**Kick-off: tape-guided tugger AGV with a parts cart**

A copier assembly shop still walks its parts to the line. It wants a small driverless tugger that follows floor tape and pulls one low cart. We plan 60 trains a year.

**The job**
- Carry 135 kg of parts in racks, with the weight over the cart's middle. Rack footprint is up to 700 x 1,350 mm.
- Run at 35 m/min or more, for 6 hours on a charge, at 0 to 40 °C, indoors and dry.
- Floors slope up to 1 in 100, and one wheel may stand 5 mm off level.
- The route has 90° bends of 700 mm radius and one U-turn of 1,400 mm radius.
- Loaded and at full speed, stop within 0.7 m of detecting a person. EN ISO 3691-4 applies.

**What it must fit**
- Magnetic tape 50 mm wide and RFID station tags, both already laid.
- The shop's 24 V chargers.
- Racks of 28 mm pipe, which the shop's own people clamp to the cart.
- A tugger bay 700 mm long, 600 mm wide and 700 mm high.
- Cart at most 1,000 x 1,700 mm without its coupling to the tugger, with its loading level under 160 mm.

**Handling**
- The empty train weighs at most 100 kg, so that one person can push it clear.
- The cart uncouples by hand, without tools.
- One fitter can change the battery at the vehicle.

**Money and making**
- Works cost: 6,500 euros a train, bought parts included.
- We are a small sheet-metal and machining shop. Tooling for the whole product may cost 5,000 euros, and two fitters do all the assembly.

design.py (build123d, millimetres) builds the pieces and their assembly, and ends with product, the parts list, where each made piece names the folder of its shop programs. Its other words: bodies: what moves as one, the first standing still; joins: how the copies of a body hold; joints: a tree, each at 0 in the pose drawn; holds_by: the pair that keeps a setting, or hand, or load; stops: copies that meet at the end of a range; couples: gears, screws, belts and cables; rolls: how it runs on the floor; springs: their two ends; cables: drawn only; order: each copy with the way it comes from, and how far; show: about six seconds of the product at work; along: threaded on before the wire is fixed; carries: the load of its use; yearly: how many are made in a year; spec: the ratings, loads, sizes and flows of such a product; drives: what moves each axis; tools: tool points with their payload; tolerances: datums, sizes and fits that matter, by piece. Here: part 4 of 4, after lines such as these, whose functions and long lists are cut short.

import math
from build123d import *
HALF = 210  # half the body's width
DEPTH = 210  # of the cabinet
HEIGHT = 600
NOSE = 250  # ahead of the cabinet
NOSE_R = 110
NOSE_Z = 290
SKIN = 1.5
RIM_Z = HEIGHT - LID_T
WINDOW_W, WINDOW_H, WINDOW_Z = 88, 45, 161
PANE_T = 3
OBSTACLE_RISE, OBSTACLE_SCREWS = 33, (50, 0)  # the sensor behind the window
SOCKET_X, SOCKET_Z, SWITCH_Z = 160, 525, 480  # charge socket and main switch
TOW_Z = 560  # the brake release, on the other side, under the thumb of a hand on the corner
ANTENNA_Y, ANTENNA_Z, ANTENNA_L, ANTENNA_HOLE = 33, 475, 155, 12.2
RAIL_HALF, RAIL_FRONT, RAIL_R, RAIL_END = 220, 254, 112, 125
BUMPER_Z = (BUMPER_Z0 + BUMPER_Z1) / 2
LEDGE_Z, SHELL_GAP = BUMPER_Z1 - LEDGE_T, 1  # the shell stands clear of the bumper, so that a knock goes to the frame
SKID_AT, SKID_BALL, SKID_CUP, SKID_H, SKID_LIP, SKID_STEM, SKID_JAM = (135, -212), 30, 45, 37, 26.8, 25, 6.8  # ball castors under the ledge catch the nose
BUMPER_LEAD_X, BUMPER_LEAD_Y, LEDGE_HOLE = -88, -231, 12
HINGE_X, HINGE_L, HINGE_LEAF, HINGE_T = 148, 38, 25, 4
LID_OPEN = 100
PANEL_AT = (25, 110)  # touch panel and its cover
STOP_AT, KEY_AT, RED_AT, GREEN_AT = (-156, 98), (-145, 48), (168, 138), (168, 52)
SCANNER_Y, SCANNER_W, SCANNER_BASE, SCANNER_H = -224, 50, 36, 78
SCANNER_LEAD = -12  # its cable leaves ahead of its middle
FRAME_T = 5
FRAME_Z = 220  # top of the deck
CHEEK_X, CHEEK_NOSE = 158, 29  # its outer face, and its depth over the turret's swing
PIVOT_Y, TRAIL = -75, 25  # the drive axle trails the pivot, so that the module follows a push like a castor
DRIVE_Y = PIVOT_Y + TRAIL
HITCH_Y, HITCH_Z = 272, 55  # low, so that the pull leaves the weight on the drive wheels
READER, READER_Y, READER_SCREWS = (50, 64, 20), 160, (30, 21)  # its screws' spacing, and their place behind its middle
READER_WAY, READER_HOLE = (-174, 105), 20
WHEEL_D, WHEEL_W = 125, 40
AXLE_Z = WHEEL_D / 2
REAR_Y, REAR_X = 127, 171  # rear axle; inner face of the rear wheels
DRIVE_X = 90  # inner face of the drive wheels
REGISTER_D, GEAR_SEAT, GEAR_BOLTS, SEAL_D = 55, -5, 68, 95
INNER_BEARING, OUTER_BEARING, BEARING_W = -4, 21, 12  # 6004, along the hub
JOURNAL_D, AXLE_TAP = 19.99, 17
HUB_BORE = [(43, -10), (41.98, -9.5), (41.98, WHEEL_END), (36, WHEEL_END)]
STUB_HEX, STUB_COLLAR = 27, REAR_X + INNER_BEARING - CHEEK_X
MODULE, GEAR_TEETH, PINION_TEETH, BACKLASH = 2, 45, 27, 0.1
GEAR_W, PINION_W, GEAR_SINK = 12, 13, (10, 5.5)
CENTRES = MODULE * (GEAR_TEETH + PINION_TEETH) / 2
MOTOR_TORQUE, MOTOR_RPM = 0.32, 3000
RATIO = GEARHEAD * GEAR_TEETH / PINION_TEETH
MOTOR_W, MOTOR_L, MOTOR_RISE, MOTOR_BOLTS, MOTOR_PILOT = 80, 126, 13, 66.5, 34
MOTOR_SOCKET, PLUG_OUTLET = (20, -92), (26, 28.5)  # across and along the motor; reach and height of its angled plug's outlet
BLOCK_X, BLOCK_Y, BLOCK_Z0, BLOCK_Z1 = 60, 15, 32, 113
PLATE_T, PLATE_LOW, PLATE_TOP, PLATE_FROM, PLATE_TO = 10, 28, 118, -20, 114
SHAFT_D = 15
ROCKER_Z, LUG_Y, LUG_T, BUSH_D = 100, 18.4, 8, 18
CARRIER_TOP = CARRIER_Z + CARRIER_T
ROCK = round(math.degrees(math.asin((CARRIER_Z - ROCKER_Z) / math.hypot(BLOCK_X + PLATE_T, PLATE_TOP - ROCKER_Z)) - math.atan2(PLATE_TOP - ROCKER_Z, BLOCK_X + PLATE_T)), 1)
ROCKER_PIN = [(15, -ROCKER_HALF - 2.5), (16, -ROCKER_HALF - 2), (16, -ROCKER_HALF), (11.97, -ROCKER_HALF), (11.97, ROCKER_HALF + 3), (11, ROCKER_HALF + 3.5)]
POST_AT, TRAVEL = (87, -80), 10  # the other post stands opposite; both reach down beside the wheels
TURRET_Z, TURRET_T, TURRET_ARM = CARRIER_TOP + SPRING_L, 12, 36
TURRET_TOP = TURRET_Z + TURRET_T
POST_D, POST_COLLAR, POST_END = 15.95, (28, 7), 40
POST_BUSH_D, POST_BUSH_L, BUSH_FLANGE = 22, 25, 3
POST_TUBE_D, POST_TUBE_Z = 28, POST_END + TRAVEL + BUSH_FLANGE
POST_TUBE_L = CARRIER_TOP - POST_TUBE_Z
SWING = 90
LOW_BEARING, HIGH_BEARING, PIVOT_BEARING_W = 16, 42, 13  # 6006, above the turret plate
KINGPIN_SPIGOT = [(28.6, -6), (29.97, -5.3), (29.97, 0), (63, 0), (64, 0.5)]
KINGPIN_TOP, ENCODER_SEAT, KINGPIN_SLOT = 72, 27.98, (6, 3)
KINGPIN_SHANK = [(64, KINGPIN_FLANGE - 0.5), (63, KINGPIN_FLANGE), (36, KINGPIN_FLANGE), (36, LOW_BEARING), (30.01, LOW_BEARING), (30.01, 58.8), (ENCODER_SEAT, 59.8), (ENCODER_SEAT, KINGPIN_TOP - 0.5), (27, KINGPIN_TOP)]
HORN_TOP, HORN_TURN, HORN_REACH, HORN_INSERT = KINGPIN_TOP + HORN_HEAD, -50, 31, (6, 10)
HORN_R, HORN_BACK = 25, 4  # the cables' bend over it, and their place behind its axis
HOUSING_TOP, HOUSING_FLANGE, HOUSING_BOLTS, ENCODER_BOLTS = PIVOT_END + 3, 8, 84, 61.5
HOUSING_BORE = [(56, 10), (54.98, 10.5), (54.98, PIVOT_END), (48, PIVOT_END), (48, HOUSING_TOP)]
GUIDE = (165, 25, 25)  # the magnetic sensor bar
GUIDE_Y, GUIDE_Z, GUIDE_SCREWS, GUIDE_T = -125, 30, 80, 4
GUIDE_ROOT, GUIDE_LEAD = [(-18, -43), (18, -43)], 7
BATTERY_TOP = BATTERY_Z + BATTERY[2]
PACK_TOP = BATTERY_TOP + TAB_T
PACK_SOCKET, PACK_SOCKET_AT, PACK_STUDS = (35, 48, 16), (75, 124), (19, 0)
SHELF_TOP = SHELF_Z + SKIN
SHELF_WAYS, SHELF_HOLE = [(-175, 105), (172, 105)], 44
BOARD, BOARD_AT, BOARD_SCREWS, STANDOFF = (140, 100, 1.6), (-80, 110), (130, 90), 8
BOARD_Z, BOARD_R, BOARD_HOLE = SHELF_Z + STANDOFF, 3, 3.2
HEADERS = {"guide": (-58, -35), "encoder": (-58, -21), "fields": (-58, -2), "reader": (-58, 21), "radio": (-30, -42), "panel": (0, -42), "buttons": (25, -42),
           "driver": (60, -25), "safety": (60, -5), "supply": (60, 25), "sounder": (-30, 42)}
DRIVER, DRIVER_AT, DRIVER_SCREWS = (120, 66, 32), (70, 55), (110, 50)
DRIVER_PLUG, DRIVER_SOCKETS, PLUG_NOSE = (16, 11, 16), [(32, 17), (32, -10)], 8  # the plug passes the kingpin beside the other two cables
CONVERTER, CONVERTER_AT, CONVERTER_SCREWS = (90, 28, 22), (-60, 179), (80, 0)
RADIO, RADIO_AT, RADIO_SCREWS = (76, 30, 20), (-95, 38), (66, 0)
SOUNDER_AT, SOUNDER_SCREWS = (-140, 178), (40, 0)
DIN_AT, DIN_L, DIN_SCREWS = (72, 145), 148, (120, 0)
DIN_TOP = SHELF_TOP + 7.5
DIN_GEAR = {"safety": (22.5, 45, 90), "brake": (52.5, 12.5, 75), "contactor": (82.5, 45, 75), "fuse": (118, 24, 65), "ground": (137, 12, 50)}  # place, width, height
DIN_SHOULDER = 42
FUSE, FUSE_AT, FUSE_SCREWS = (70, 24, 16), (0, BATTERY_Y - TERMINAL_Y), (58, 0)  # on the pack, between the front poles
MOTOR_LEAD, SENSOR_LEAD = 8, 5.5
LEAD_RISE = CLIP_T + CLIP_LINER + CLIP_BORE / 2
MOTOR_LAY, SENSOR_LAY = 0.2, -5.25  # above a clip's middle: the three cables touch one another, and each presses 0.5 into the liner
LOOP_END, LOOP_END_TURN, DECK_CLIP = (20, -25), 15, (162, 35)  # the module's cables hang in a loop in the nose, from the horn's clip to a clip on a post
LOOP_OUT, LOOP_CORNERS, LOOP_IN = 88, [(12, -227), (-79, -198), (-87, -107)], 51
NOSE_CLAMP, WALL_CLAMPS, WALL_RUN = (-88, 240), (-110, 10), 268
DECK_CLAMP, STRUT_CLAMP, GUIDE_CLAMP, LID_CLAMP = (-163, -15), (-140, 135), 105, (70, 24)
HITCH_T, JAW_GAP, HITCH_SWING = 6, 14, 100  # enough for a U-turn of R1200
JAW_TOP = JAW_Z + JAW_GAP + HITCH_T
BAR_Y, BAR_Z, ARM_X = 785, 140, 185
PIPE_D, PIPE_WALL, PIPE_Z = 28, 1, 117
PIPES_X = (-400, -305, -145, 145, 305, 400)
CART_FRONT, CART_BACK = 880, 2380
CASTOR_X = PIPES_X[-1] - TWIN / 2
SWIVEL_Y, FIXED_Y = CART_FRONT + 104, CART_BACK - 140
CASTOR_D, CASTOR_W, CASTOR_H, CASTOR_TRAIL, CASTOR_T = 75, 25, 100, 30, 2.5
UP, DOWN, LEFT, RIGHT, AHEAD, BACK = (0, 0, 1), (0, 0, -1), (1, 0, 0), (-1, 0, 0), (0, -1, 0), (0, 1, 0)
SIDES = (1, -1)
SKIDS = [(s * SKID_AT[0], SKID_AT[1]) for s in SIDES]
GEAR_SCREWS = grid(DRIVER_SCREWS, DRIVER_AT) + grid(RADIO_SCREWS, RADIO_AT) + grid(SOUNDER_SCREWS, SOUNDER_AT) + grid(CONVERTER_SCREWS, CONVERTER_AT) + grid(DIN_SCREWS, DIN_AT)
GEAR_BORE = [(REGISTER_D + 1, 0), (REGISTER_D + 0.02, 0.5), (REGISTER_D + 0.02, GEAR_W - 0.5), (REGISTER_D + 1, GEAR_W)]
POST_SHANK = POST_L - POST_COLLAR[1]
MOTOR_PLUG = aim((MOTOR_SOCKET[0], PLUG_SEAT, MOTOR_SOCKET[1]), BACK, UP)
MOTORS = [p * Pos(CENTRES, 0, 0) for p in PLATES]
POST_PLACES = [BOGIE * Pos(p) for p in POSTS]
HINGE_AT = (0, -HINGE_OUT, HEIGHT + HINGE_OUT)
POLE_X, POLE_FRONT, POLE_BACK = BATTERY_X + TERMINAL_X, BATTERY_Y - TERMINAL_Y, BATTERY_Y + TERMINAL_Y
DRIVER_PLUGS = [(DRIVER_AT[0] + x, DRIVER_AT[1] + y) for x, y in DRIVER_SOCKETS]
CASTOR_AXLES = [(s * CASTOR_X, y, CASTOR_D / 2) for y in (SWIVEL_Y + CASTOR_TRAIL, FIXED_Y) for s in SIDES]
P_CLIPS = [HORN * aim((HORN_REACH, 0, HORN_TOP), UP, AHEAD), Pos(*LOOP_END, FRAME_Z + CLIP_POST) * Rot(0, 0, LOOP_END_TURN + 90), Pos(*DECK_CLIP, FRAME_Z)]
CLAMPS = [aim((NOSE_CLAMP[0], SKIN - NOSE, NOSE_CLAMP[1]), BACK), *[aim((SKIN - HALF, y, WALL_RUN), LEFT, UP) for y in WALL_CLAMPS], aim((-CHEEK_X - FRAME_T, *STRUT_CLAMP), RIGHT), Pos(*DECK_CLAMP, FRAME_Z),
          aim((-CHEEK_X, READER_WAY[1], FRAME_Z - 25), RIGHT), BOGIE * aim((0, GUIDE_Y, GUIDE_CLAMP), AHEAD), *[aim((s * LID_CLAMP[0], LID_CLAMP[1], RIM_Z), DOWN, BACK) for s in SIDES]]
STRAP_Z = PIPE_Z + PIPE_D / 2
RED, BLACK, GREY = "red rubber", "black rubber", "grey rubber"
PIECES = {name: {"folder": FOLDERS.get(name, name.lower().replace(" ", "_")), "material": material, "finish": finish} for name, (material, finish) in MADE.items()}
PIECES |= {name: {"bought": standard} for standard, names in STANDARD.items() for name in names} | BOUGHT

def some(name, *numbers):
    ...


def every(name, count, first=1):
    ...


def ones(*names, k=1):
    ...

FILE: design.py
def pairs(first, second, how):
    """Joins two lists of copies one by one; a single copy joins all of the other list."""
    return [[a, b, how] for a, b in zip(first, second * len(first) if len(second) == 1 else second)]


def put(copies, way=None, travel=40):
    step = {"put": [copies] if isinstance(copies, str) else copies}
    return step | {"from": list(way), "travel": travel} if way else step


def group(name, *steps):
    return {"group": name, "steps": list(steps)}


def bearing(kind, k):
    return ones(f"{kind} bearing inner ring", f"{kind} bearing outer ring", k=k)


def wheel_body(k):
    return ones("Wheel hub", "Tyre", "Wheel circlip", k=k) + every("Wheel bearing outer ring", 2, 2 * k - 1) + (some("Wheel gear", k) + every("Gear screw, thread lock", 4, 4 * k - 3) if k < 3 else [])


def wheel_group(k):
    inward = RIGHT if k % 2 else LEFT
    gearing = [put(f"Wheel gear-{k}", inward), put(every("Gear screw, thread lock", 4, 4 * k - 3), inward)] if k < 3 else []
    return group(f"wheel {k}", put(f"Wheel hub-{k}"), {"put": [f"Tyre-{k}"], "in_place": "poured"}, put(bearing("Wheel", 2 * k), inward, 60), put(f"Bearing spacer-{k}", inward, 50),
                 put(bearing("Wheel", 2 * k - 1), inward), put(f"Wheel circlip-{k}", inward), *gearing)


def wheel_steps(k):
    outward = LEFT if k % 2 else RIGHT
    return [put(f"@wheel {k}", outward, 70), put(f"Axle washer-{k}", outward), put(f"Axle screw, thread lock-{k}", outward)]


def drive_group(k):
    outward, across = (LEFT, BACK) if k == 1 else (RIGHT, AHEAD)
    return group(f"drive {k}", put(ones("Gear motor", "Motor shaft", k=k)), put(f"Motor plate-{k}", outward), put(every("Motor screw, thread lock", 4, 4 * k - 3), outward),
                 put(f"Pinion key-{k}", across, 10), *[put(copy, outward) for copy in ones("Pinion", "Pinion washer", "Pinion screw, thread lock", k=k)])


def cable(d, finish, *corners):
    """A cable along corners (body, x, y, z), each rounded where there is room: to the radius that follows z, or else to 4.5 diameters."""
    spots, radii = [Vector(*c[1:4]) for c in corners], [c[4] if c[4:] else 4.5 * d for c in corners]
    ways, spans = [(b - a).normalized() for a, b in zip(spots, spots[1:])], [(b - a).length for a, b in zip(spots, spots[1:])]
    through = [(corners[0][0], spots[0], ways[0])]
    for k in range(1, len(spots) - 1):
        room = min(spans[k - 1] / (1 if k == 1 else 2), spans[k] / (1 if k == len(spots) - 2 else 2))
        back = min(radii[k] * math.tan(math.radians(ways[k - 1].get_angle(ways[k])) / 2), room)
        through += [(corners[k][0], spots[k] - ways[k - 1] * back, ways[k - 1]), (corners[k][0], spots[k] + ways[k] * back, ways[k])]
    through.append((corners[-1][0], spots[-1], ways[-1]))
    kept = [p for k, p in enumerate(through) if k == 0 or (p[1] - through[k - 1][1]).length > 0.5]
    return {"d": d, "finish": finish, "through": [[body, [round(v, 1) for v in at], [round(v, 3) for v in way]] for body, at, way in kept]}


def on(body, *points):
    return [(body, *p) for p in points]


def header(name, shift=0):
    return (BOARD_AT[0] + HEADERS[name][0] + shift, BOARD_AT[1] + HEADERS[name][1], BOARD_Z + BOARD[2])


def terminal(name, row, shift=0, tier=0):
    """A terminal of a rail unit: row -1 is its front shoulder, 1 its rear one; tier 1 lies at the shoulder's edge, -1 at its root."""
    return (DIN_GEAR[name][0] + shift, DIN_AT[1] + (33 + 5 * tier) * row, DIN_TOP + DIN_SHOULDER)


def over(start, z, end):
    """Up from start, across at the height z, and down onto end."""
    return on("frame", (*start[:2], z), (*end[:2], z), end)


def jumper(d, finish, start, z, end):
    return cable(d, finish, ("frame", *start), *over(start, z, end))


def loop_cable(d, finish, start, across, rise, z, end):
    """From a plug on the module up the kingpin to the horn's clip; in a free loop of 420 to the clip on the post; then down to the deck's clip and up through the shelf.
    The loop takes the steering by bending, to R56 within 45 degrees and R51 at the stops, and stays 20 clear of shell and pack. across and rise give the cable's place in the bundle."""
    horn, post, deck = (p * Pos(0, 0, LEAD_RISE) for p in P_CLIPS)
    along = lambda clip, y: (clip * Pos(0, y)).position
    crown, (x, _, low), y = along(horn, -HORN_REACH - HORN_BACK), deck.position, SHELF_WAYS[1][1] - 7 - rise
    middle = [Vector(crown.X, crown.Y, UNDER_Z), crown, along(horn, LOOP_OUT - HORN_REACH), *[Vector(*p, crown.Z) for p in LOOP_CORNERS], along(post, LOOP_IN),
              along(post, -35), Vector(x - 65, LOOP_END[1], low), Vector(x, LOOP_END[1], low), deck.position]
    ways = [(b - a).normalized() for a, b in zip(middle, middle[1:])]
    offsets = [Vector(-rise, -across).rotate(Axis.Z, HORN_TURN)]
    for before, after in zip(ways, ways[1:]):  # it keeps its place through each mitre
        offsets.append(offsets[-1] - before * (offsets[-1].dot(before + after) / before.dot(before + after)))
    foot, top, *rest = (p + off for p, off in zip(middle, offsets))
    first, *bows = [(*p, 150) for p in rest]
    return cable(d, finish, *start, *on("turret", foot, (*top, HORN_R + rise), first), *on("frame", *bows, (x + across, y, low + rise), (x + across + 8, y, 330)), *over((x + across + 8, y), z, end))


def motor_cable(s, z, plug):
    """Its bow under the turret takes the suspension's travel and the rocker's tilt."""
    x, y, level = (MOTORS[s < 0] * MOTOR_PLUG * Pos(PLUG_OUTLET[0], 0, PLUG_OUTLET[1])).position
    start = on("bogie", (x, y, level), (s * 58, y, level)) + on("turret", (s * 58, PIVOT_Y + 6, UNDER_Z))
    return loop_cable(MOTOR_LEAD, "orange rubber", start, -s * MOTOR_LEAD / 2, MOTOR_LAY, z, (*plug, DRIVER_TOP + DRIVER_PLUG[2]))


def deck_cable(d, start, shift, x, y, z, end):
    """Through the clamp on the deck, up through the shelf and down onto its plug."""
    side = DECK_CLAMP[0] + shift
    return cable(d, GREY, *start, *on("frame", (side, PIVOT_Y, DECK_RUN), (side, 30, DECK_RUN), (x, y, 300)), *over((x, y), z, end))


def wall_cable(d, start, off, lift, x, y, z, end):
    """Round the corner of the nose, through the clamps on the right wall, up through the shelf and down onto its plug; it lifts off with the shell."""
    side, level, corner = SKIN - HALF + off, WALL_RUN + lift, NOSE_R - 35
    return cable(d, GREY, *on("frame", *start, (corner - HALF, CLAMP_Y, level, NOSE_R), (side, corner - NOSE, level, NOSE_R), (side, WALL_CLAMPS[1] + 30 - lift, level), (x, y, 340)), *over((x, y), z, end))


def lid_cable(d, finish, start, row, layer, way, end):
    """From a control on the lid through the clamp near the hinges, and in a slack bow down to its terminal.
    row and layer give its place in the clamp; way is its drop under the control, the y of its bow, and its height over the shelf's gear."""
    s, (x, y, z), (drop, bow, high) = math.copysign(1, start[0]), start, way
    across, level = LID_CLAMP[1] + 2.6 * row, RIM_Z - 6.7 + 2.4 * layer
    return cable(d, finish, *on("lid", start, (x, y, z - drop), (s * max(abs(x) - 35, 120), 40 + 5 * row, z - drop), (s * (LID_CLAMP[0] + 25), across, level), (s * (LID_CLAMP[0] - 30), across, level)),
                 *on("frame", (-s * 20, bow, high - 30), (end[0], end[1] - 35, high), (*end[:2], high), end))


# Supply rails
#   Battery: a slide-out pack of two 12 V 33 Ah in series, 24 V, on a keyed 50 A plug; 6 mm2 leads, a boot on each pole. The 40 A fuse is the link between the two, so no lead is unfused;
#     the main switch lies between the plug and the fuse block. Both poles float against the frame. The driver reports the voltage, and the controller stops the vehicle at 22 V.
#   Drive: 30 A fuse, contactor, the motor driver's power stage; 24 V, 12 A rated, 25 A peak.
#   Brakes: 3 A fuse, brake relay, both coils; 24 V, 0.6 A. They have no other feed, and their cores only pass through the driver's plugs, so nothing that the motors generate can hold them open.
#   Charge: 15 A fuse, socket; 1.5 mm2. The socket's pilot switch has a cable of its own to the safety relay.
#   Logic: 3 A fuse, key switch, converter; 24 V regulated, 1.4 A, for the safety relay, the control board and what hangs on them. The board makes 5 V, 0.5 A.
#     The motor driver's logic has a lead of its own from the converter, so its Hall encoders, speed monitor and serial line stay alive while the contactor is open.
# Safety chain, wired past the controller
#   The safety relay has three outputs: the driver's safe torque off, the contactor, and the brake relay, whose two contacts break both coil leads. Contactor and brake relay report back, so a
#     welded contact bars the next start. Each input is on while all is well. With the key off all three outputs are off, and the brakes are on.
#   Stop category 0: the emergency stop, the bumper edge, the charge socket's pilot switch and the board's heartbeat drop all three at once. The green button resets them, but not while the charger is plugged in.
#   Stop category 1: the scanner's stop and near fields and the obstacle sensor's near range. The relay signals them to the board, which ramps down at 0.6 m/s2 and steers along the tape to the end;
#     that takes 1.1 s and 157 N of grip down 1 in 100. The relay's own timer drops the three outputs after 1.3 s, so the brakes close on wheels at rest. If the speed lags the ramp
#     by 0.1 s, the board stops its heartbeat. The tugger goes on 2 s after the way is clear.
#   From 0.65 m/s the loaded train stops in 0.46 m, 0.15 s of reaction included; in 0.57 m if the ramp fails and the brakes' 192 N take over. With 10 % for wear, 0.10 m for the scanner's
#     tolerance and 0.15 m for a foot ahead of the shin, that asks 0.88 m. From 0.3 m/s it stops in 0.12 m, which asks 0.38 m.
#   Scanner fields, 1.05 m wide and measured from the bumper: slow 2 m, stop 0.9 m, near 0.4 m. Obstacle sensor, from the bumper: far range set to 1.5 m, near range to 0.4 m.
#     The slow field and the far range only bring the speed down to 0.25 m/s. Under 0.3 m/s the driver's speed monitor mutes the stop field, so a wall beyond a bend or a station doesn't hold the tugger.
#   Brake release: a hold-to-run button, and only an input of the safety relay. While it is held the drives are off; from standstill, with the key on, the emergency stop out and the charger
#     unplugged, the relay lifts the brakes, whatever scanner, bumper and board say. The coils lift from 18 V.
# Loads
#   Each gear motor: its channel of the driver; one 8 mm hybrid cable with a plug at each end (3 x 1.5 mm2 phases, Hall encoder, brake).
#   Guide sensor: pulse input of the board, 5.5 mm cable with a plug at each end. These three are PUR drag-chain cables, made to flex at five diameters.
#   Pivot encoder, RFID reader and driver: the board's first RS-485 line. Touch panel and radio: its second.
#   Green button (start), red button (halt), and the safety relay's signal outputs (slow, stop, near, safe): 24 V inputs of the board. Sounder and heartbeat: its switched outputs.
# The board's plugs can't be mixed up to any harm: supply JST VH 2; sounder XH 2, guide sensor XH 3, safety relay XH 5, buttons XH 6; driver PH 3, fields PH 4.
#   Encoder, reader, radio and touch panel share XH 4, with the same pin-out.
# Red and black leads are single cores; grey and orange cables carry all the cores of their unit.
DRIVER_TOP, POLE_Z, CONVERTER_TOP = SHELF_TOP + DRIVER[2], BATTERY_TOP + 5, SHELF_TOP + CONVERTER[2]
REAR_LUGS, LID_LUGS, CLAMP_Y, UNDER_Z = DEPTH - 38, HEIGHT - 38, SKIN - NOSE + 6, TURRET_Z - 23
GUIDE_LEAD_Y, STRUT_RUN, DECK_RUN, ENCODER_LEAD_Z = DRIVE_Y + GUIDE_Y - GUIDE_LEAD, -CHEEK_X - FRAME_T - 8, FRAME_Z + 5, TURRET_TOP + HOUSING_TOP + 6
PACK_X, PACK_Z, PACK_FRONT, PACK_BACK = PACK_SOCKET_AT[0], PACK_TOP + PACK_SOCKET[2] / 2, PACK_SOCKET_AT[1] - PACK_SOCKET[1] / 2, PACK_SOCKET_AT[1] + PACK_SOCKET[1] / 2 + 33
CABLES = [
    *[cable(5, RED, *on("frame", (s * (POLE_X - 8), POLE_FRONT, POLE_Z), (s * 80, POLE_FRONT, POLE_Z), (s * 50, POLE_FRONT, PACK_TOP + 13), (s * (FUSE_SCREWS[0] / 2 - 6), POLE_FRONT, PACK_TOP + 13))) for s in SIDES],
    *[cable(5, finish, *on("frame", (s * POLE_X, POLE_BACK - 8, POLE_Z), (s * POLE_X, y, POLE_Z), (PACK_X + 8 * s, y, PACK_Z), (PACK_X + 8 * s, PACK_FRONT, PACK_Z))) for s, finish, y in ((1, RED, 70), (-1, BLACK, 60))],
    cable(5, RED, *on("frame", (PACK_X + 8, PACK_BACK, PACK_Z), (PACK_X + 8, 199, PACK_Z), (145, 199, 412), (176, 114, 412), (176, 114, SWITCH_Z), (SOCKET_X + 4, 150, SWITCH_Z), (SOCKET_X + 4, REAR_LUGS, SWITCH_Z))),
    cable(5, BLACK, *on("frame", (PACK_X - 8, PACK_BACK, PACK_Z), (PACK_X - 8, 205, PACK_Z), (135, 205, 422), (168, 114, 422)), *over((168, 114), 516, terminal("ground", -1, 0, -1))),
    cable(5, RED, *on("frame", (SOCKET_X - 4, REAR_LUGS, SWITCH_Z), (SOCKET_X - 4, 145, SWITCH_Z)), *over((SOCKET_X - 4, 145), 540, terminal("fuse", 1, 6, -1))),
    jumper(5, RED, terminal("fuse", -1, 0, -1), 514, terminal("contactor", -1, 2, -1)),
    jumper(5, RED, terminal("contactor", -1, -16), 516, (66, 72, DRIVER_TOP)),
    jumper(5, BLACK, terminal("ground", 1, 0, -1), 556, (80, 72, DRIVER_TOP)),
    cable(3, RED, *on("frame", (SOCKET_X + 3, REAR_LUGS, SOCKET_Z + 3)), *over((SOCKET_X + 3, 118), SOCKET_Z + 3, terminal("fuse", -1, 8))),
    cable(3, BLACK, *on("frame", (SOCKET_X + 3, REAR_LUGS, SOCKET_Z - 3)), *over((SOCKET_X + 3, 107), SOCKET_Z - 3, terminal("ground", -1, 0, 1))),
    lid_cable(3, RED, (KEY_AT[0], KEY_AT[1] + 4, LID_LUGS), 1, 1, (16, 34, 568), terminal("fuse", -1, -6, 1)),
    lid_cable(3, RED, (KEY_AT[0], KEY_AT[1] - 4, LID_LUGS), -1, 1, (16, 12, 510), (CONVERTER_AT[0] - 10, CONVERTER_AT[1] - 6, CONVERTER_TOP)),
    jumper(3, BLACK, terminal("ground", 1, 0, 1), 535, (CONVERTER_AT[0], CONVERTER_AT[1] + 6, CONVERTER_TOP)),
    jumper(4, GREY, (CONVERTER_AT[0] + 12, CONVERTER_AT[1] - 6, CONVERTER_TOP), 488, header("supply")),
    jumper(3, GREY, (CONVERTER_AT[0] + 26, CONVERTER_AT[1] - 6, CONVERTER_TOP), 508, terminal("safety", 1, -16, -1)),
    jumper(3, GREY, (CONVERTER_AT[0] + 12, CONVERTER_AT[1] + 6, CONVERTER_TOP), 504, (28, 38, DRIVER_TOP)),
    jumper(3, GREY, terminal("safety", 1, 6, -1), 508, terminal("brake", 1, 0, -1)),
    jumper(3, GREY, terminal("safety", 1, 16), 508, terminal("contactor", 1)),
    jumper(3, GREY, terminal("safety", -1, 16, 1), 510, (40, 72, DRIVER_TOP)),
    jumper(4, GREY, terminal("brake", -1), 512, (52.5, 72, DRIVER_TOP)),
    jumper(3, GREY, terminal("safety", -1, -16, 1), 508, header("safety")),
    jumper(4, GREY, terminal("safety", -1, -16, -1), 512, header("fields")),
    jumper(3, RED, terminal("fuse", 1, -6, 1), 512, terminal("brake", 1, 0, 1)),
    jumper(3, BLACK, terminal("ground", 1, 4), 520, terminal("brake", 1, 4, -1)),
    cable(3, GREY, *on("frame", (SOCKET_X - 4, REAR_LUGS, SOCKET_Z), (SOCKET_X - 4, 155, SOCKET_Z)), *over((SOCKET_X - 4, 155), 563, terminal("safety", 1, -6, -1))),
    cable(4, GREY, *on("frame", (-SOCKET_X, REAR_LUGS, TOW_Z), (-SOCKET_X, 145, TOW_Z), (-110, 145, 524)), *over((-25, 178), 524, terminal("safety", 1, -6, 1))),
    jumper(4, GREY, (28, 72, DRIVER_TOP), 496, header("driver")),
    jumper(4, GREY, (RADIO_AT[0] + 15, RADIO_AT[1], SHELF_TOP + RADIO[2]), 484, header("radio")),
    jumper(3, GREY, (*SOUNDER_AT, SHELF_TOP + 18), 478, header("sounder")),
    cable(3, GREY, *on("frame", (10 - HALF, ANTENNA_Y, ANTENNA_Z), (-150, ANTENNA_Y, ANTENNA_Z), (-150, ANTENNA_Y, SHELF_TOP + 10), (RADIO_AT[0] - 27, ANTENNA_Y, SHELF_TOP + 10))),
    motor_cable(1, 522, DRIVER_PLUGS[0]),
    motor_cable(-1, 524, DRIVER_PLUGS[1]),
    loop_cable(SENSOR_LEAD, GREY, on("carrier", (0, GUIDE_LEAD_Y, GUIDE_Z + GUIDE[1] + 27), (0, GUIDE_LEAD_Y, 160)), 0, SENSOR_LAY, 548, header("guide")),
    deck_cable(4, on("frame", (-25, PIVOT_Y, ENCODER_LEAD_Z), (-40, PIVOT_Y, ENCODER_LEAD_Z), (-58, PIVOT_Y, DECK_RUN)), 2.5, -163, 99, 490, header("encoder")),
    deck_cable(4, on("frame", (BUMPER_LEAD_X, 6 - RAIL_FRONT, BUMPER_Z), (BUMPER_LEAD_X, BUMPER_LEAD_Y, BUMPER_Z), (BUMPER_LEAD_X, BUMPER_LEAD_Y, 76), (-152, -226, 76), (STRUT_RUN, -200, 80),
                     (STRUT_RUN, STRUT_CLAMP[0], 95), (STRUT_RUN, STRUT_CLAMP[0], DECK_RUN + 9, 12)), -2.5, -182, 114, 538, terminal("safety", -1, 16, -1)),
    wall_cable(5, [(0, SCANNER_Y + SCANNER_LEAD, NOSE_Z - 6), (0, SCANNER_Y + SCANNER_LEAD, WALL_RUN - 2.6), (NOSE_CLAMP[0], SCANNER_Y + SCANNER_LEAD, WALL_RUN - 2.6)],
               4.8, -2.6, -187, 101, 520, terminal("safety", -1, -6, -1)),
    wall_cable(4, [(-25, SKIN + PANE_T + OBSTACLE_RISE - 16 - NOSE, WINDOW_Z + 25), (-25, SKIN + PANE_T + OBSTACLE_RISE - 16 - NOSE, 204), (NOSE_CLAMP[0], CLAMP_Y, 204), (NOSE_CLAMP[0], CLAMP_Y, WALL_RUN + 2.8)],
               4.3, 2.8, -177, 93, 528, terminal("safety", -1, 6, -1)),
    cable(4, GREY, *on("frame", (-READER[0] / 2, READER_Y - 10, 55), (-100, READER_Y - 10, 55), (-100, READER_WAY[1], 150), (-CHEEK_X - 8, READER_WAY[1], 150), (-CHEEK_X - 8, READER_WAY[1], 204),
                       (READER_WAY[0] + 3, READER_WAY[1], 216), (READER_WAY[0] + 3, READER_WAY[1], 260)), *over((READER_WAY[0] + 3, READER_WAY[1]), 484, header("reader"))),
    lid_cable(4, GREY, (*STOP_AT, LID_LUGS), 0, -1, (28, 40, 538), terminal("safety", -1, -6, 1)),
    lid_cable(4, GREY, (*RED_AT, LID_LUGS), 1, 1, (22, 26, 558), header("buttons", -3)),
    lid_cable(3, GREY, (GREEN_AT[0], GREEN_AT[1] + 4, LID_LUGS), -1, 1, (19, 20, 534), header("buttons", 3)),
    lid_cable(3, GREY, (GREEN_AT[0], GREEN_AT[1] - 4, LID_LUGS), -1, -1, (40, 24, 516), terminal("safety", -1, 6, 1)),
    lid_cable(4, GREY, (PANEL_AT[0] + 70, PANEL_AT[1], HEIGHT - 28), 1, -1, (43, 50, 514), header("panel")),
]

BODIES = {
    "frame": ["Frame deck-1"],
    "turret": ones("Kingpin", "Kingpin circlip", "Pivot spacer", "Pivot encoder hub", "Encoder set screw, thread lock", "Cable horn", "Turret plate", "Stop pin", "Stop buffer", "Stop screw, thread lock")
    + ones("Horn insert", "P-clip band", "P-clip liner", "Loop screw, nylon patch") + every("Kingpin screw, thread lock", 4)
    + [c for name in ("Pivot bearing inner ring", "Guide post", "Post screw, thread lock", "Bump buffer", "Rebound washer", "Rebound screw, thread lock") for c in every(name, 2)],
    "carrier": ones("Carrier plate", "Rocker pin", "Rocker circlip", "Guide bracket", "Guide sensor", "Guide sensor plug") + every("Post bush", 4) + ["Cable clamp-7"]
    + [c for name in ("Carrier lug", "Post tube", "Suspension spring", "Guide bracket screw, thread lock", "Guide sensor nut", "Guide sensor screw, nylon patch") for c in every(name, 2)],
    "bogie": ones("Axle block", "Drive axle", "Axle pin") + every("Motor screw, thread lock", 8) + [c for name in ("Plate screw, thread lock", "Case screw, thread lock", "Wheel bearing inner ring") for c in every(name, 4)]
    + [c for name in ("Rocker bush", "Motor plate", "Gear motor", "Motor plug", "Gear case", "Axle spacer", "Bearing spacer", "Axle washer", "Axle screw, thread lock") for c in every(name, 2)],
    **{f"{side} pinion": ones("Motor shaft", "Pinion key", "Pinion", "Pinion washer", "Pinion screw, thread lock", k=k) for k, side in ((1, "left"), (2, "right"))},
    **{name: wheel_body(k + 1) for k, name in enumerate(("left drive wheel", "right drive wheel", "left rear wheel", "right rear wheel"))},
    "lid": ones("Lid", "Touch panel", "Panel cover", "Emergency stop body", "Emergency stop button", "Key switch", "Switch key", "Red button", "Green button") + every("Hinge lid leaf", 2)
    + every("Hinge screw, thread lock", 4, 5) + every("Hinge nut", 4) + every("Cable clamp", 2, 8) + every("Panel screw, nylon patch", 4) + every("Cover magnet", 4) + ones("Red button body", "Green button body") + every("Control nut", 4),
    "hitch pin": ones("Hitch pin", "Hitch clip"),
    "drawbar": [c for name, count in {"Drawbar eye": 1, "Drawbar end": 1, "Drawbar shoe": 1, "Drawbar tongue": 1, "Drawbar crossbar": 1, "Drawbar arm": 2, "Drawbar hanger": 2, "Crossbar plug": 2, "Hanger plug": 4,
                                      "Pipe saddle": 2, "Saddle rivet nut": 4, "Saddle screw, thread lock": 4, "Drawbar bush": 2}.items() for c in every(name, count)],
    "cart": [c for name, count in {"Long pipe": 4, "Edge pipe": 2, "Front pipe": 1, "Cross pipe": 1, "Pipe cap": 4, "Pipe joint half": 24, "Joint screw, thread lock": 12, "Joint nut": 12,
                                   "Castor plate": 4, "Castor strap": 8, "Castor spacer": 16, "Castor screw": 16,
                                   "Castor nut": 16, "Castor rivet": 4, "Swivel castor plate": 2, "Fixed castor bracket": 2}.items() for c in every(name, count)],
    **{f"{side} {what}": some(piece, k) for k, side in ((1, "left"), (2, "right"))
       for what, piece in (("swivel", "Swivel castor fork"), ("front cart wheel", "Swivel castor wheel"), ("rear cart wheel", "Fixed castor wheel"), ("nose ball", "Ball castor ball"))},
}

PIPES, END_PIPES = ["Edge pipe-1", *every("Long pipe", 4), "Edge pipe-2"], ones("Front pipe", "Cross pipe")
DIN_UNITS = ones("Safety relay", "Brake relay", "Contactor", "Fuse block", "Terminal block")
JOINS = [
    # MIG on frame, carrier, hitch, bumper and drawbar; TIG, ground flush, on the shell; the tray's nuts are projection welded
    *pairs(["Frame wall-1", *every("Frame cheek", 2), *every("Stop lug", 2), *every("Pack guide", 2)], ["Frame deck-1"], "weld"), *pairs(every("Frame cheek", 2), ["Frame wall-1"], "weld"),
    *pairs(ones("Front panel", "Rear panel") + every("Shell tab", 10), ["Shell wrap-1"], "weld"), *pairs(every("Hinge plate", 2), ["Front panel-1"], "weld"),
    *pairs(ones("Bumper rail", "Bumper rib") + every("Bumper strut", 2), ["Bumper ledge-1"], "weld"), *pairs(every("Carrier lug", 2) + every("Post tube", 2), ["Carrier plate-1"], "weld"),
    *pairs(every("Hitch jaw", 2), ["Hitch plate-1"], "weld"), *pairs(every("Tray weld nut", 2), ["Battery tray-1"], "weld"),
    ["Drawbar eye-1", "Drawbar end-1", "weld"], *pairs(["Drawbar end-1", "Drawbar crossbar-1"], ["Drawbar tongue-1"], "weld"),
    *pairs(every("Drawbar arm", 2), ["Drawbar crossbar-1"], "weld"), *pairs(every("Drawbar hanger", 2), every("Drawbar arm", 2), "weld"),
    *pairs(every("Window stud", 2), ["Shell wrap-1"], "press"), *pairs(every("Door nut", 4), ["Rear panel-1"], "press"), *pairs(every("Shelf nut", 4), every("Shell tab", 4, 5), "press"),
    *pairs(every("Nose nut", 2), every("Shell tab", 2, 9), "press"), *pairs(every("Hinge nut", 4), ["Lid-1"], "press"), *pairs(every("Guide sensor nut", 2), ["Guide bracket-1"], "press"),
    *pairs(every("Electrics nut", len(GEAR_SCREWS)) + every("Board standoff", 4), ["Electrics shelf-1"], "press"), *pairs(every("Shelf grommet", 2), ["Electrics shelf-1"], "snap"),
    ["Deck grommet-1", "Frame deck-1", "snap"], ["Ledge grommet-1", "Bumper ledge-1", "snap"],
    *pairs(DIN_UNITS, ["DIN rail-1"], "clamp"),
    *pairs(every("Fuse stud", 2) + every("Socket stud", 2), ["Battery clamp-1"], "press"), *pairs(every("Terminal boot", 4), some("Battery", 1, 1, 2, 2), "press"), ["Pack plug-1", "Pack socket-1", "press"],
    *pairs(every("Driver plug", 2), ["Motor driver-1"], "press"), ["Horn insert-1", "Cable horn-1", "press"], ["Drawbar shoe-1", "Drawbar end-1", "press"],
    ["Battery tray-1", "Frame deck-1", "rests"], *pairs(every("Pack buffer", 2), ["Battery door-1"], "glue"),  # the door's buffers hold the pack against its guides
    *pairs(every("Cable clamp", len(CLAMPS)), ["Shell wrap-1"] * 3 + ["Bumper strut-2", "Frame deck-1", "Frame cheek-2", "Guide bracket-1", "Lid-1", "Lid-1"], "glue"),
    ["Card film-1", "Front panel-1", "glue"], ["Number card-1", "Card film-1", "glue"], *pairs(every("Cover magnet", 4), ["Panel cover-1"], "glue"), *pairs(every("Cover magnet", 4), ["Lid-1"], "magnet"),
    *pairs(every("Pivot bearing outer ring", 2), ["Pivot housing-1"], "press"), *pairs(every("Pivot bearing inner ring", 2), ["Kingpin-1"], "press"),
    *pairs(every("Post bush", 4), every("Post tube", 2) * 2, "press"), *pairs(every("Rocker bush", 2) + ["Axle pin-1"], ["Axle block-1"], "press"),
    *pairs(every("Bump buffer", 2), every("Guide post", 2), "press"), ["Stop buffer-1", "Stop pin-1", "press"], ["Cable horn-1", "Kingpin-1", "snap"],
    *pairs(every("Tyre", 4), every("Wheel hub", 4), "overmould"), *pairs(every("Wheel bearing outer ring", 8), some("Wheel hub", 1, 1, 2, 2, 3, 3, 4, 4), "press"),
    *pairs(every("Wheel circlip", 4), every("Wheel hub", 4), "snap"), ["Housing circlip-1", "Pivot housing-1", "snap"], ["Kingpin circlip-1", "Kingpin-1", "snap"], ["Rocker circlip-1", "Rocker pin-1", "snap"],
    ["Hitch clip-1", "Hitch pin-1", "snap"], *pairs(every("Crossbar plug", 2), ["Drawbar crossbar-1"], "press"), *pairs(every("Hanger plug", 4), some("Drawbar hanger", 1, 2, 1, 2), "press"),
    *pairs(every("Pipe cap", 4), END_PIPES * 2, "press"),
    # Blind rivets and rivet nuts are upset by pulling, not peened
    *pairs(every("Saddle rivet nut", 4), some("Drawbar hanger", 1, 1, 2, 2), "stake"), *pairs(every("Castor rivet", 4), some("Edge pipe", 2, 1, 2, 1), "stake"),
    *pairs(every("Pipe joint half", 24), PIPES * 4, "clamp"), *pairs(every("Pipe joint half", 24), [pipe for pipe in END_PIPES * 2 for _ in PIPES], "clamp"),
]

ORDER = [
    put("Frame deck-1"), put(every("Stop lug", 2), DOWN), put("Frame wall-1", DOWN), put(every("Frame cheek", 2), DOWN), put(every("Pack guide", 2), UP),
    put("Deck grommet-1", UP, 15), put("Cable clamp-5", UP), put("Cable clamp-6", RIGHT),
    *[group(f"ball castor {k}", put(ones("Ball castor cup", "Ball castor ball", k=k)), put(f"Ball castor jam nut-{k}", UP)) for k in (1, 2)],
    group("bumper", put("Bumper ledge-1"), put("Bumper rail-1", DOWN), put("Bumper rib-1", UP), put(every("Bumper strut", 2), UP), put("Cable clamp-4", RIGHT), {"put": ["Ledge grommet-1"], "path": [[0, 0, 12], [0, 60, 0]]},
          put(["Bumper safety edge-1", *every("Bumper end cap", 2)], AHEAD, 140), put(every("Bumper screw, thread lock", 3), BACK), put("Bumper screw, thread lock-4", RIGHT), put("Bumper screw, thread lock-5", LEFT),
          put("@ball castor 1", DOWN), put("@ball castor 2", DOWN), put(every("Ball castor nut", 2), UP, 20)),
    {"put": ["@bumper"], "path": [[0, 0, -20], [0, -160, 0]]}, *[step for first, way, back in ((1, LEFT, RIGHT), (3, RIGHT, LEFT)) for step in (put(every("Strut screw", 2, first), way), put(every("Strut nut", 2, first), back))],
    *[wheel_group(k) for k in (1, 2, 3, 4)], drive_group(1), drive_group(2),
    group("carrier", put("Carrier plate-1"), put(every("Carrier lug", 2), DOWN), put(every("Post tube", 2), DOWN), put(every("Post bush", 2), UP), put(every("Post bush", 2, 3), DOWN)),
    *[group(f"post {k}", put(f"Guide post-{k}"), put(f"Bump buffer-{k}", DOWN, 135)) for k in (1, 2)], group("stop", put("Stop pin-1"), put("Stop buffer-1", DOWN)),
    group("guide", put("Guide bracket-1"), put(every("Guide sensor nut", 2), BACK, 10), put("Guide sensor-1", AHEAD), put(every("Guide sensor screw, nylon patch", 2), AHEAD), put("Cable clamp-7", AHEAD)),
    group("turret", put("Turret plate-1"), put("Kingpin-1", UP), put(every("Kingpin screw, thread lock", 4), DOWN), put("@stop", UP), put("Stop screw, thread lock-1", UP)),
    group("housing", put("Pivot housing-1"), put(bearing("Pivot", 2), DOWN, 60), put("Pivot spacer-1", DOWN, 50), put(bearing("Pivot", 1), DOWN), put("Housing circlip-1", DOWN)),
    group("module", put("Axle block-1"), put("Rocker bush-1", AHEAD), put("Rocker bush-2", BACK), put("Drive axle-1", LEFT, 220), put("Axle pin-1", AHEAD),
          put("@carrier", UP, 90), put("Rocker pin-1", BACK, 70), put("Rocker circlip-1", AHEAD, 10),
          put("@drive 1", LEFT, 150), put(every("Plate screw, thread lock", 2), LEFT), put("@drive 2", RIGHT, 150), put(every("Plate screw, thread lock", 2, 3), RIGHT),
          *[step for k, way in ((1, LEFT), (2, RIGHT)) for step in (put(f"Axle spacer-{k}", way, 60), put(f"Gear case-{k}", way, 70), put(every("Case screw, thread lock", 2, 2 * k - 1), way), *wheel_steps(k))],
          put("@guide", UP, 130), put(every("Guide bracket screw, thread lock", 2), UP), put(every("Motor plug", 2), UP), put("Guide sensor plug-1", UP, 8),
          put(every("Suspension spring", 2), UP), put("@post 1", UP, 140), put("@post 2", UP, 140), put("@turret", UP), put(every("Post screw, thread lock", 2), UP),
          put(every("Rebound washer", 2), DOWN, 20), put(every("Rebound screw, thread lock", 2), DOWN, 20), put("@housing", UP, 70), put("Kingpin circlip-1", UP)),
    put("@module", DOWN, 240), put(every("Housing screw, thread lock", 4), UP), put(ones("Pivot encoder", "Pivot encoder hub"), UP), put(every("Encoder screw, thread lock", 2), UP),
    put("Encoder set screw, thread lock-1", LEFT, 10),
    # The free plugs of the module's three cables come up the bare kingpin one after another. The horn takes the cables through its open back, and slides down along them.
    group("horn", put("Cable horn-1"), put("Horn insert-1", UP, 15)), put("@horn", UP, 90), put("Clip post, thread lock-1", UP),
    *[put(ones("P-clip band", "P-clip liner", k=k), UP) for k in (1, 2, 3)], put(every("Loop screw, nylon patch", 2), UP), put("Clip nut-1", LEFT), put("Clip screw-1", DOWN),
    put("Stub axle-1", LEFT), put("Stub nut-1", RIGHT), put("Stub axle-2", RIGHT), put("Stub nut-2", LEFT), *wheel_steps(3), *wheel_steps(4),
    group("clevis", put("Hitch plate-1"), put(every("Hitch jaw", 2), BACK)), put("@clevis", BACK), put(every("Hitch screw", 4), BACK), put(every("Hitch nut", 4), AHEAD, 20),
    put("RFID reader-1", AHEAD), put(every("Reader screw, nylon patch", 2), DOWN, 20),
    group("obstacle", put("Obstacle bracket-1"), put("Obstacle sensor-1", AHEAD), put(every("Obstacle screw, nylon patch", 2), BACK)),
    group("front", put("Front panel-1"), put(every("Hinge plate", 2), BACK)), group("rear", put("Rear panel-1"), put(every("Door nut", 4), AHEAD, 10)),
    *[group(f"tab {k}", put(f"Shell tab-{k}"), put(nut, DOWN if k < 9 else UP, 10)) for k, nut in enumerate(every("Shelf nut", 4) + every("Nose nut", 2), 5)],
    group("shell", put("Shell wrap-1"), put(every("Window stud", 2), AHEAD, 20), put(every("Shell tab", 4), UP, 400), *[put(f"@tab {k}", UP, 400) for k in range(5, 11)],
          put("@front", UP, 320), put("@rear", BACK), put("Cable clamp-1", BACK, 20), {"put": every("Cable clamp", 2, 2), "path": [[60, 0, 0], [0, 0, -280]]},
          put("Nose window-1", BACK), put("@obstacle", BACK), put(every("Window nut", 2), BACK), put(ones("Scanner base", "Scanner head"), UP), put(every("Scanner screw, thread lock", 4), DOWN)),
    put("@shell", UP, 410), put(every("Shell screw, thread lock", 4), UP), put(every("Nose screw, thread lock", 2), DOWN),
    group("shelf", put("Electrics shelf-1"), put(every("Electrics nut", len(GEAR_SCREWS)), DOWN, 10), put(every("Board standoff", 4), DOWN, 15), put(every("Shelf grommet", 2), UP),
          put(ones("Motor driver", "Radio modem", "Sounder", "Converter", "DIN rail"), UP), put(every("Electrics screw, nylon patch", len(GEAR_SCREWS)), UP),
          *[put(copy, LEFT, 160) for copy in DIN_UNITS], put("Control board-1", UP), put(every("Board screw, nylon patch", 4), UP)),
    put("@shelf", UP, 170), put(every("Shelf screw, thread lock", 4), UP), put(every("Driver plug", 2), UP), put("Antenna-1", RIGHT), put("Antenna nut-1", LEFT, 15),

    put(ones("Charge socket", "Main switch"), BACK, 50), put(ones("Brake release switch", "Brake release button"), BACK, 50), put(every("Rear panel nut", 3), AHEAD),
    group("lid", put("Lid-1"), put(every("Hinge nut", 4), DOWN, 10), put(every("Cable clamp", 2, 8), DOWN), put("Touch panel-1", UP), put(every("Panel screw, nylon patch", 4), DOWN),
          put(ones("Emergency stop body", "Emergency stop button"), UP, 50), put(ones("Key switch", "Switch key"), UP, 50), put(ones("Red button body", "Red button"), UP, 50),
          put(ones("Green button body", "Green button"), UP, 50), put(every("Control nut", 4), DOWN, 45),
          *[put(ones("Hinge body leaf", "Hinge lid leaf", k=k), UP) for k in (1, 2)], put(every("Hinge screw, thread lock", 4, 5), UP)),
    put("@lid", UP, 60), put(every("Hinge screw, thread lock", 4), AHEAD),
    group("cover", put("Panel cover-1"), put(every("Cover magnet", 4), DOWN, 10)), put("@cover", UP), put("Card film-1", AHEAD), put("Number card-1", AHEAD),
    group("pack top", put("Battery clamp-1"), put(every("Fuse stud", 2) + every("Socket stud", 2), DOWN), put(ones("Battery fuse", "Pack socket"), UP), put(every("Fuse nut", 2) + every("Socket nut", 2), UP, 20)),
    group("pack", put("Battery tray-1"), put(every("Tray weld nut", 2), UP), put(every("Tie rod", 2), UP), put(every("Tray nut", 2), UP, 190), put(every("Battery", 2), UP), put("@pack top", UP),
          put(every("Clamp washer", 2), UP), put(every("Clamp nut", 2), UP), put(every("Terminal boot", 4), UP)),
    put("@pack", BACK, 230), put("Pack plug-1", BACK, 80),
    group("door", put("Battery door-1"), put(every("Pack buffer", 2), AHEAD)), put("@door", BACK), put(every("Door screw, nylon patch", 4), BACK),
    group("drawbar", put("Drawbar tongue-1"), put("Drawbar end-1", AHEAD), put("Drawbar eye-1", AHEAD), put("Drawbar crossbar-1", BACK), put(every("Drawbar arm", 2), BACK), put(every("Drawbar hanger", 2), BACK),
          put(every("Saddle rivet nut", 4), BACK, 20), put("Crossbar plug-1", LEFT), put("Crossbar plug-2", RIGHT), put(every("Hanger plug", 2), UP), put(every("Hanger plug", 2, 3), DOWN),
          put("Drawbar shoe-1", DOWN, 20)),
    group("cart", put("Front pipe-1"), put("Drawbar bush-1", LEFT, 260), put("Drawbar bush-2", RIGHT, 260), put(every("Pipe joint half", 6, 13), DOWN), put(PIPES, UP), put(every("Pipe joint half", 6, 19), DOWN), put("Cross pipe-1", UP),
          put(every("Pipe joint half", 12), UP), put(every("Joint screw, thread lock", 12), UP), put(every("Joint nut", 12), DOWN), put(every("Pipe cap", 2), LEFT), put(every("Pipe cap", 2, 3), RIGHT),
          put(every("Castor strap", 8), UP), put(every("Castor screw", 16), UP, 60), put(every("Castor spacer", 16), DOWN, 50), put(every("Castor plate", 4), DOWN),
          *[put(ones("Swivel castor plate", "Swivel castor fork", "Swivel castor wheel", k=k), DOWN) for k in (1, 2)], *[put(ones("Fixed castor bracket", "Fixed castor wheel", k=k), DOWN) for k in (1, 2)],
          put(every("Castor nut", 16), DOWN, 15), put(every("Castor rivet", 4), DOWN, 20), put("@drawbar", AHEAD), put(every("Pipe saddle", 2), BACK),
          put(every("Saddle screw, thread lock", 4), BACK)),
    put("@cart", BACK, 70), put("Hitch pin-1", UP, 45), put("Hitch clip-1", RIGHT, 40),
]


def hinge(name, parent, at, axis, **more):
    return {"name": name, "type": "hinge", "on": parent, "moves": more.pop("moves", name), "at": list(at), "axis": list(axis), **more}


# Close fits: a point on the axis, the diameter as drawn, its band and its Ra.
# Bearing seats are 42 N7 in the turning hubs, 55 M7 in the housing, 30 k6 on the kingpin and 20 g6 on the fixed axles; the encoder slides onto 28 g7.
FITS = {
    "Wheel hub": [((0, 0, OUTER_BEARING), HUB_BORE[1][0], [-0.013, 0.012], 1.6), ((0, 0, GEAR_SEAT - 2), REGISTER_D, "h7", 1.6)],
    "Wheel gear": [((0, 0, GEAR_W / 2), GEAR_BORE[1][0], "H7", 0.8)],
    "Pinion": [((0, 0, PINION_W / 2), SHAFT_D, "H7", 0.8)],
    "Pivot housing": [((0, 0, HIGH_BEARING), HOUSING_BORE[1][0], [-0.01, 0.02], 1.6)],
    "Kingpin": [((0, 0, HIGH_BEARING), KINGPIN_SHANK[4][0], [-0.008, 0.006], 0.8), ((0, 0, -3), KINGPIN_SPIGOT[1][0], "js7", 1.6), ((0, 0, KINGPIN_TOP - 8), ENCODER_SEAT, "js7", 1.6)],
    "Turret plate": [((0, 0, TURRET_T / 2), 30, "H7", 1.6)],
    "Guide post": [((0, 0, POST_SHANK / 2), POST_D, "js7", 0.4)],
    "Post tube": [((0, 0, POST_TUBE_L / 2), POST_BUSH_D, "H7", 1.6)],
    "Rocker pin": [((0, 0, 0), ROCKER_PIN[3][0], "js7", 0.8)],
    "Carrier lug": [((0, 0, LUG_T / 2), 12, "H7", 1.6)],
    "Axle block": [((BLOCK_X / 2, 0, 0), 20, "H7", 1.6), ((0, 0, ROCKER_Z - AXLE_Z), BUSH_D, "H7", 1.6)],
    "Motor plate": [((0, 0, PLATE_T / 2), 20, "H7", 1.6), ((CENTRES, 0, PLATE_T / 2), MOTOR_PILOT, "H7", 1.6)],
    "Drive axle": [((0, 0, DRIVE_X), JOURNAL_D, [-0.01, 0.003], 0.8)],
    "Stub axle": [((0, 0, STUB_COLLAR + BEARING_W), JOURNAL_D, [-0.011, 0.003], 0.8)],
}
NAMED_SIDES = ((1, "left", 1), (2, "right", -1))
WHEEL_TORQUE = round(MOTOR_TORQUE * RATIO * 0.85, 1)
product = {
    "name": "Tape-guided tugger AGV with pipe-frame cart",
    "yearly": 60,
    "pieces": PIECES,
    "bodies": BODIES,
    "joins": JOINS,
    "joints": [
        # Unhitched, with the brakes lifted, the tugger is pushed nose first: the module trails, and about 16 N at the cabinet's corners steers it.
        # A short pull back swings the module to a stop, and the nose can then be turned on the spot.
        hinge("pivot", "frame", (0, PIVOT_Y, TURRET_TOP + LOW_BEARING), UP, moves="turret", range=[-SWING, SWING]),
        # The floor moves suspension and rocker; two springs of 9.5 N/mm bear the nose's 220 N at mid travel. Guide friction is about a fifth of the pull.
        {"name": "suspension", "type": "slide", "on": "turret", "moves": "carrier", "at": [POST_AT[0], DRIVE_Y + POST_AT[1], POST_TUBE_Z + POST_TUBE_L / 2], "axis": list(UP), "range": [-TRAVEL, TRAVEL], "holds_by": "load"},
        hinge("rocker", "carrier", (0, DRIVE_Y, ROCKER_Z), BACK, moves="bogie", range=[-ROCK, ROCK], holds_by="load"),
        *[hinge(f"{side} drive wheel", "bogie", (s * (DRIVE_X + WHEEL_W / 2), DRIVE_Y, AXLE_Z), LEFT) for _, side, s in NAMED_SIDES],
        *[hinge(f"{side} pinion", "bogie", (s * BLOCK_X, DRIVE_Y + s * CENTRES, AXLE_Z), LEFT) for _, side, s in NAMED_SIDES],
        *[hinge(f"{side} rear wheel", "frame", (s * (REAR_X + WHEEL_W / 2), REAR_Y, AXLE_Z), LEFT) for _, side, s in NAMED_SIDES],
        # The balls stand 12 above the floor, and take the nose in a hard stop while the bumper is still 9 clear. Each rolls every way; one axis is a joint
        *[hinge(f"{side} nose ball", "frame", (*SKIDS[k - 1], LEDGE_Z - SKID_JAM - SKID_H + SKID_BALL / 2), LEFT) for k, side, _ in NAMED_SIDES],
        hinge("hitch pin", "frame", (0, HITCH_Y, JAW_TOP - HITCH_T), UP, slack=True),
        hinge("hitch", "frame", (0, HITCH_Y, HITCH_Z), UP, moves="drawbar", range=[-HITCH_SWING, HITCH_SWING]),
        # The drawbar hangs on the front pipe like a bail, so ramps bend nothing. Trodden on, it stands on its shoe when the eye has tilted 7 of its free 10 degrees:
        # the eye then bears the 430 N that lift the nose (105 MPa in its neck), and the tongue 75 MPa under 1000 N.
        hinge("drawbar", "drawbar", (ARM_X, CART_FRONT, PIPE_Z), LEFT, moves="cart", slack=True),
        *[hinge(f"{side} swivel", "cart", (s * CASTOR_X, SWIVEL_Y, CASTOR_H - 10), UP) for _, side, s in NAMED_SIDES],
        *[hinge(f"{side} front cart wheel", f"{side} swivel", CASTOR_AXLES[k - 1], LEFT) for k, side, _ in NAMED_SIDES],
        *[hinge(f"{side} rear cart wheel", "cart", CASTOR_AXLES[k + 1], LEFT) for k, side, _ in NAMED_SIDES],
        hinge("lid", "frame", (HINGE_X, *HINGE_AT[1:]), LEFT, range=[0, LID_OPEN], holds_by=["Hinge lid leaf-1", "Hinge body leaf-1"]),  # fully open, it lies past centre on the lugs
    ],
    "stops": [
        *[{"joint": "pivot", "at": s * SWING, "between": ["Stop buffer-1", f"Stop lug-{k}"]} for k, _, s in NAMED_SIDES],
        {"joint": "suspension", "at": TRAVEL, "between": ["Bump buffer-1", "Post bush-1"]}, {"joint": "suspension", "at": -TRAVEL, "between": ["Rebound washer-1", "Post bush-3"]},
        {"joint": "rocker", "at": -ROCK, "between": ["Motor plate-1", "Carrier plate-1"]}, {"joint": "rocker", "at": ROCK, "between": ["Motor plate-2", "Carrier plate-1"]},
        *[{"joint": "hitch", "at": s * HITCH_SWING, "between": ["Drawbar end-1", "Hitch jaw-2"]} for s in SIDES],
        {"joint": "lid", "at": 0, "between": ["Lid-1", "Rear panel-1"]}, {"joint": "lid", "at": LID_OPEN, "between": ["Lid-1", "Hinge body leaf-1"]},
    ],
    "couples": [{"follows": f"{side} pinion", "drive": f"{side} drive wheel", "ratio": -GEAR_TEETH / PINION_TEETH, "between": [f"Pinion-{k}", f"Wheel gear-{k}"]} for k, side, _ in NAMED_SIDES],
    # The drive wheels carry 343 N, and 298 N while they start the loaded train on 1 in 100. That takes 110 N, so a floor friction of 0.4 is enough.
    # The driver brakes with 6 N m a wheel at most, as the spring brakes do. Bends are taken at 0.25 m/s; with the cart, R600 holds to 105 degrees and U-turns need R1200.
    "drives": [{"joint": f"{side} drive wheel", "by": ones("Gear motor", "Motor shaft", k=k), "rated": WHEEL_TORQUE, "peak": 2 * WHEEL_TORQUE, "speed": MOTOR_RPM / RATIO * 6, "brake": True} for k, side, _ in NAMED_SIDES],
    "springs": [{"copy": f"Suspension spring-{k + 1}", "from": ["carrier", [x, y, CARRIER_TOP]], "to": ["turret", [x, y, TURRET_Z]]} for k, (x, y, _) in enumerate(p.position for p in POST_PLACES)],
    "rolls": {"along": list(AHEAD), "wheels": [[f"{side} {what}", f"{piece}-{k + first}"] for k, side, _ in NAMED_SIDES
                                              for what, piece, first in (("drive wheel", "Tyre", 0), ("rear wheel", "Tyre", 2), ("front cart wheel", "Swivel castor wheel", 0), ("rear cart wheel", "Fixed castor wheel", 0))]},
    "tools": [{"on": PIPES[2], "at": [PIPES_X[2], (CART_FRONT + CART_BACK) / 2, STRAP_Z], "payload_kg": 135}],  # 154 kg towed, with the cart
    "carries": [{"on": PIPES, "newtons": 1325}],
    "tolerances": {name: {"general": "ISO 2768-mK", "features": [{"at": list(at), "d": d, "size": size, "ra": ra} for at, d, size, ra in fits]} for name, fits in FITS.items()},
    "cables": CABLES,
    "order": ORDER,
    "show": [
        {"move": {"roll": 500}, "seconds": 1.4},
        {"move": {"roll": 850, "pivot": 30, "hitch": -18, "left swivel": 18, "right swivel": 18}, "seconds": 1.2},
        {"move": {"roll": 1300, "pivot": -30, "hitch": 18, "left swivel": -18, "right swivel": -18}, "seconds": 1.6},
        {"move": {"roll": 1650, "pivot": 0, "hitch": 0, "left swivel": 0, "right swivel": 0}, "seconds": 1.2},
        {"move": {"lid": LID_OPEN}, "seconds": 0.8},
        {"move": {"lid": 0}, "seconds": 0.8},
    ],
    "spec": {"grams": 89000, "volts": 24, "watts": 90, "run_hours": 6, "celsius": [0, 40], "loads": [{"on": "Hitch pin-1", "newtons": 525, "way": list(BACK)}]},
}
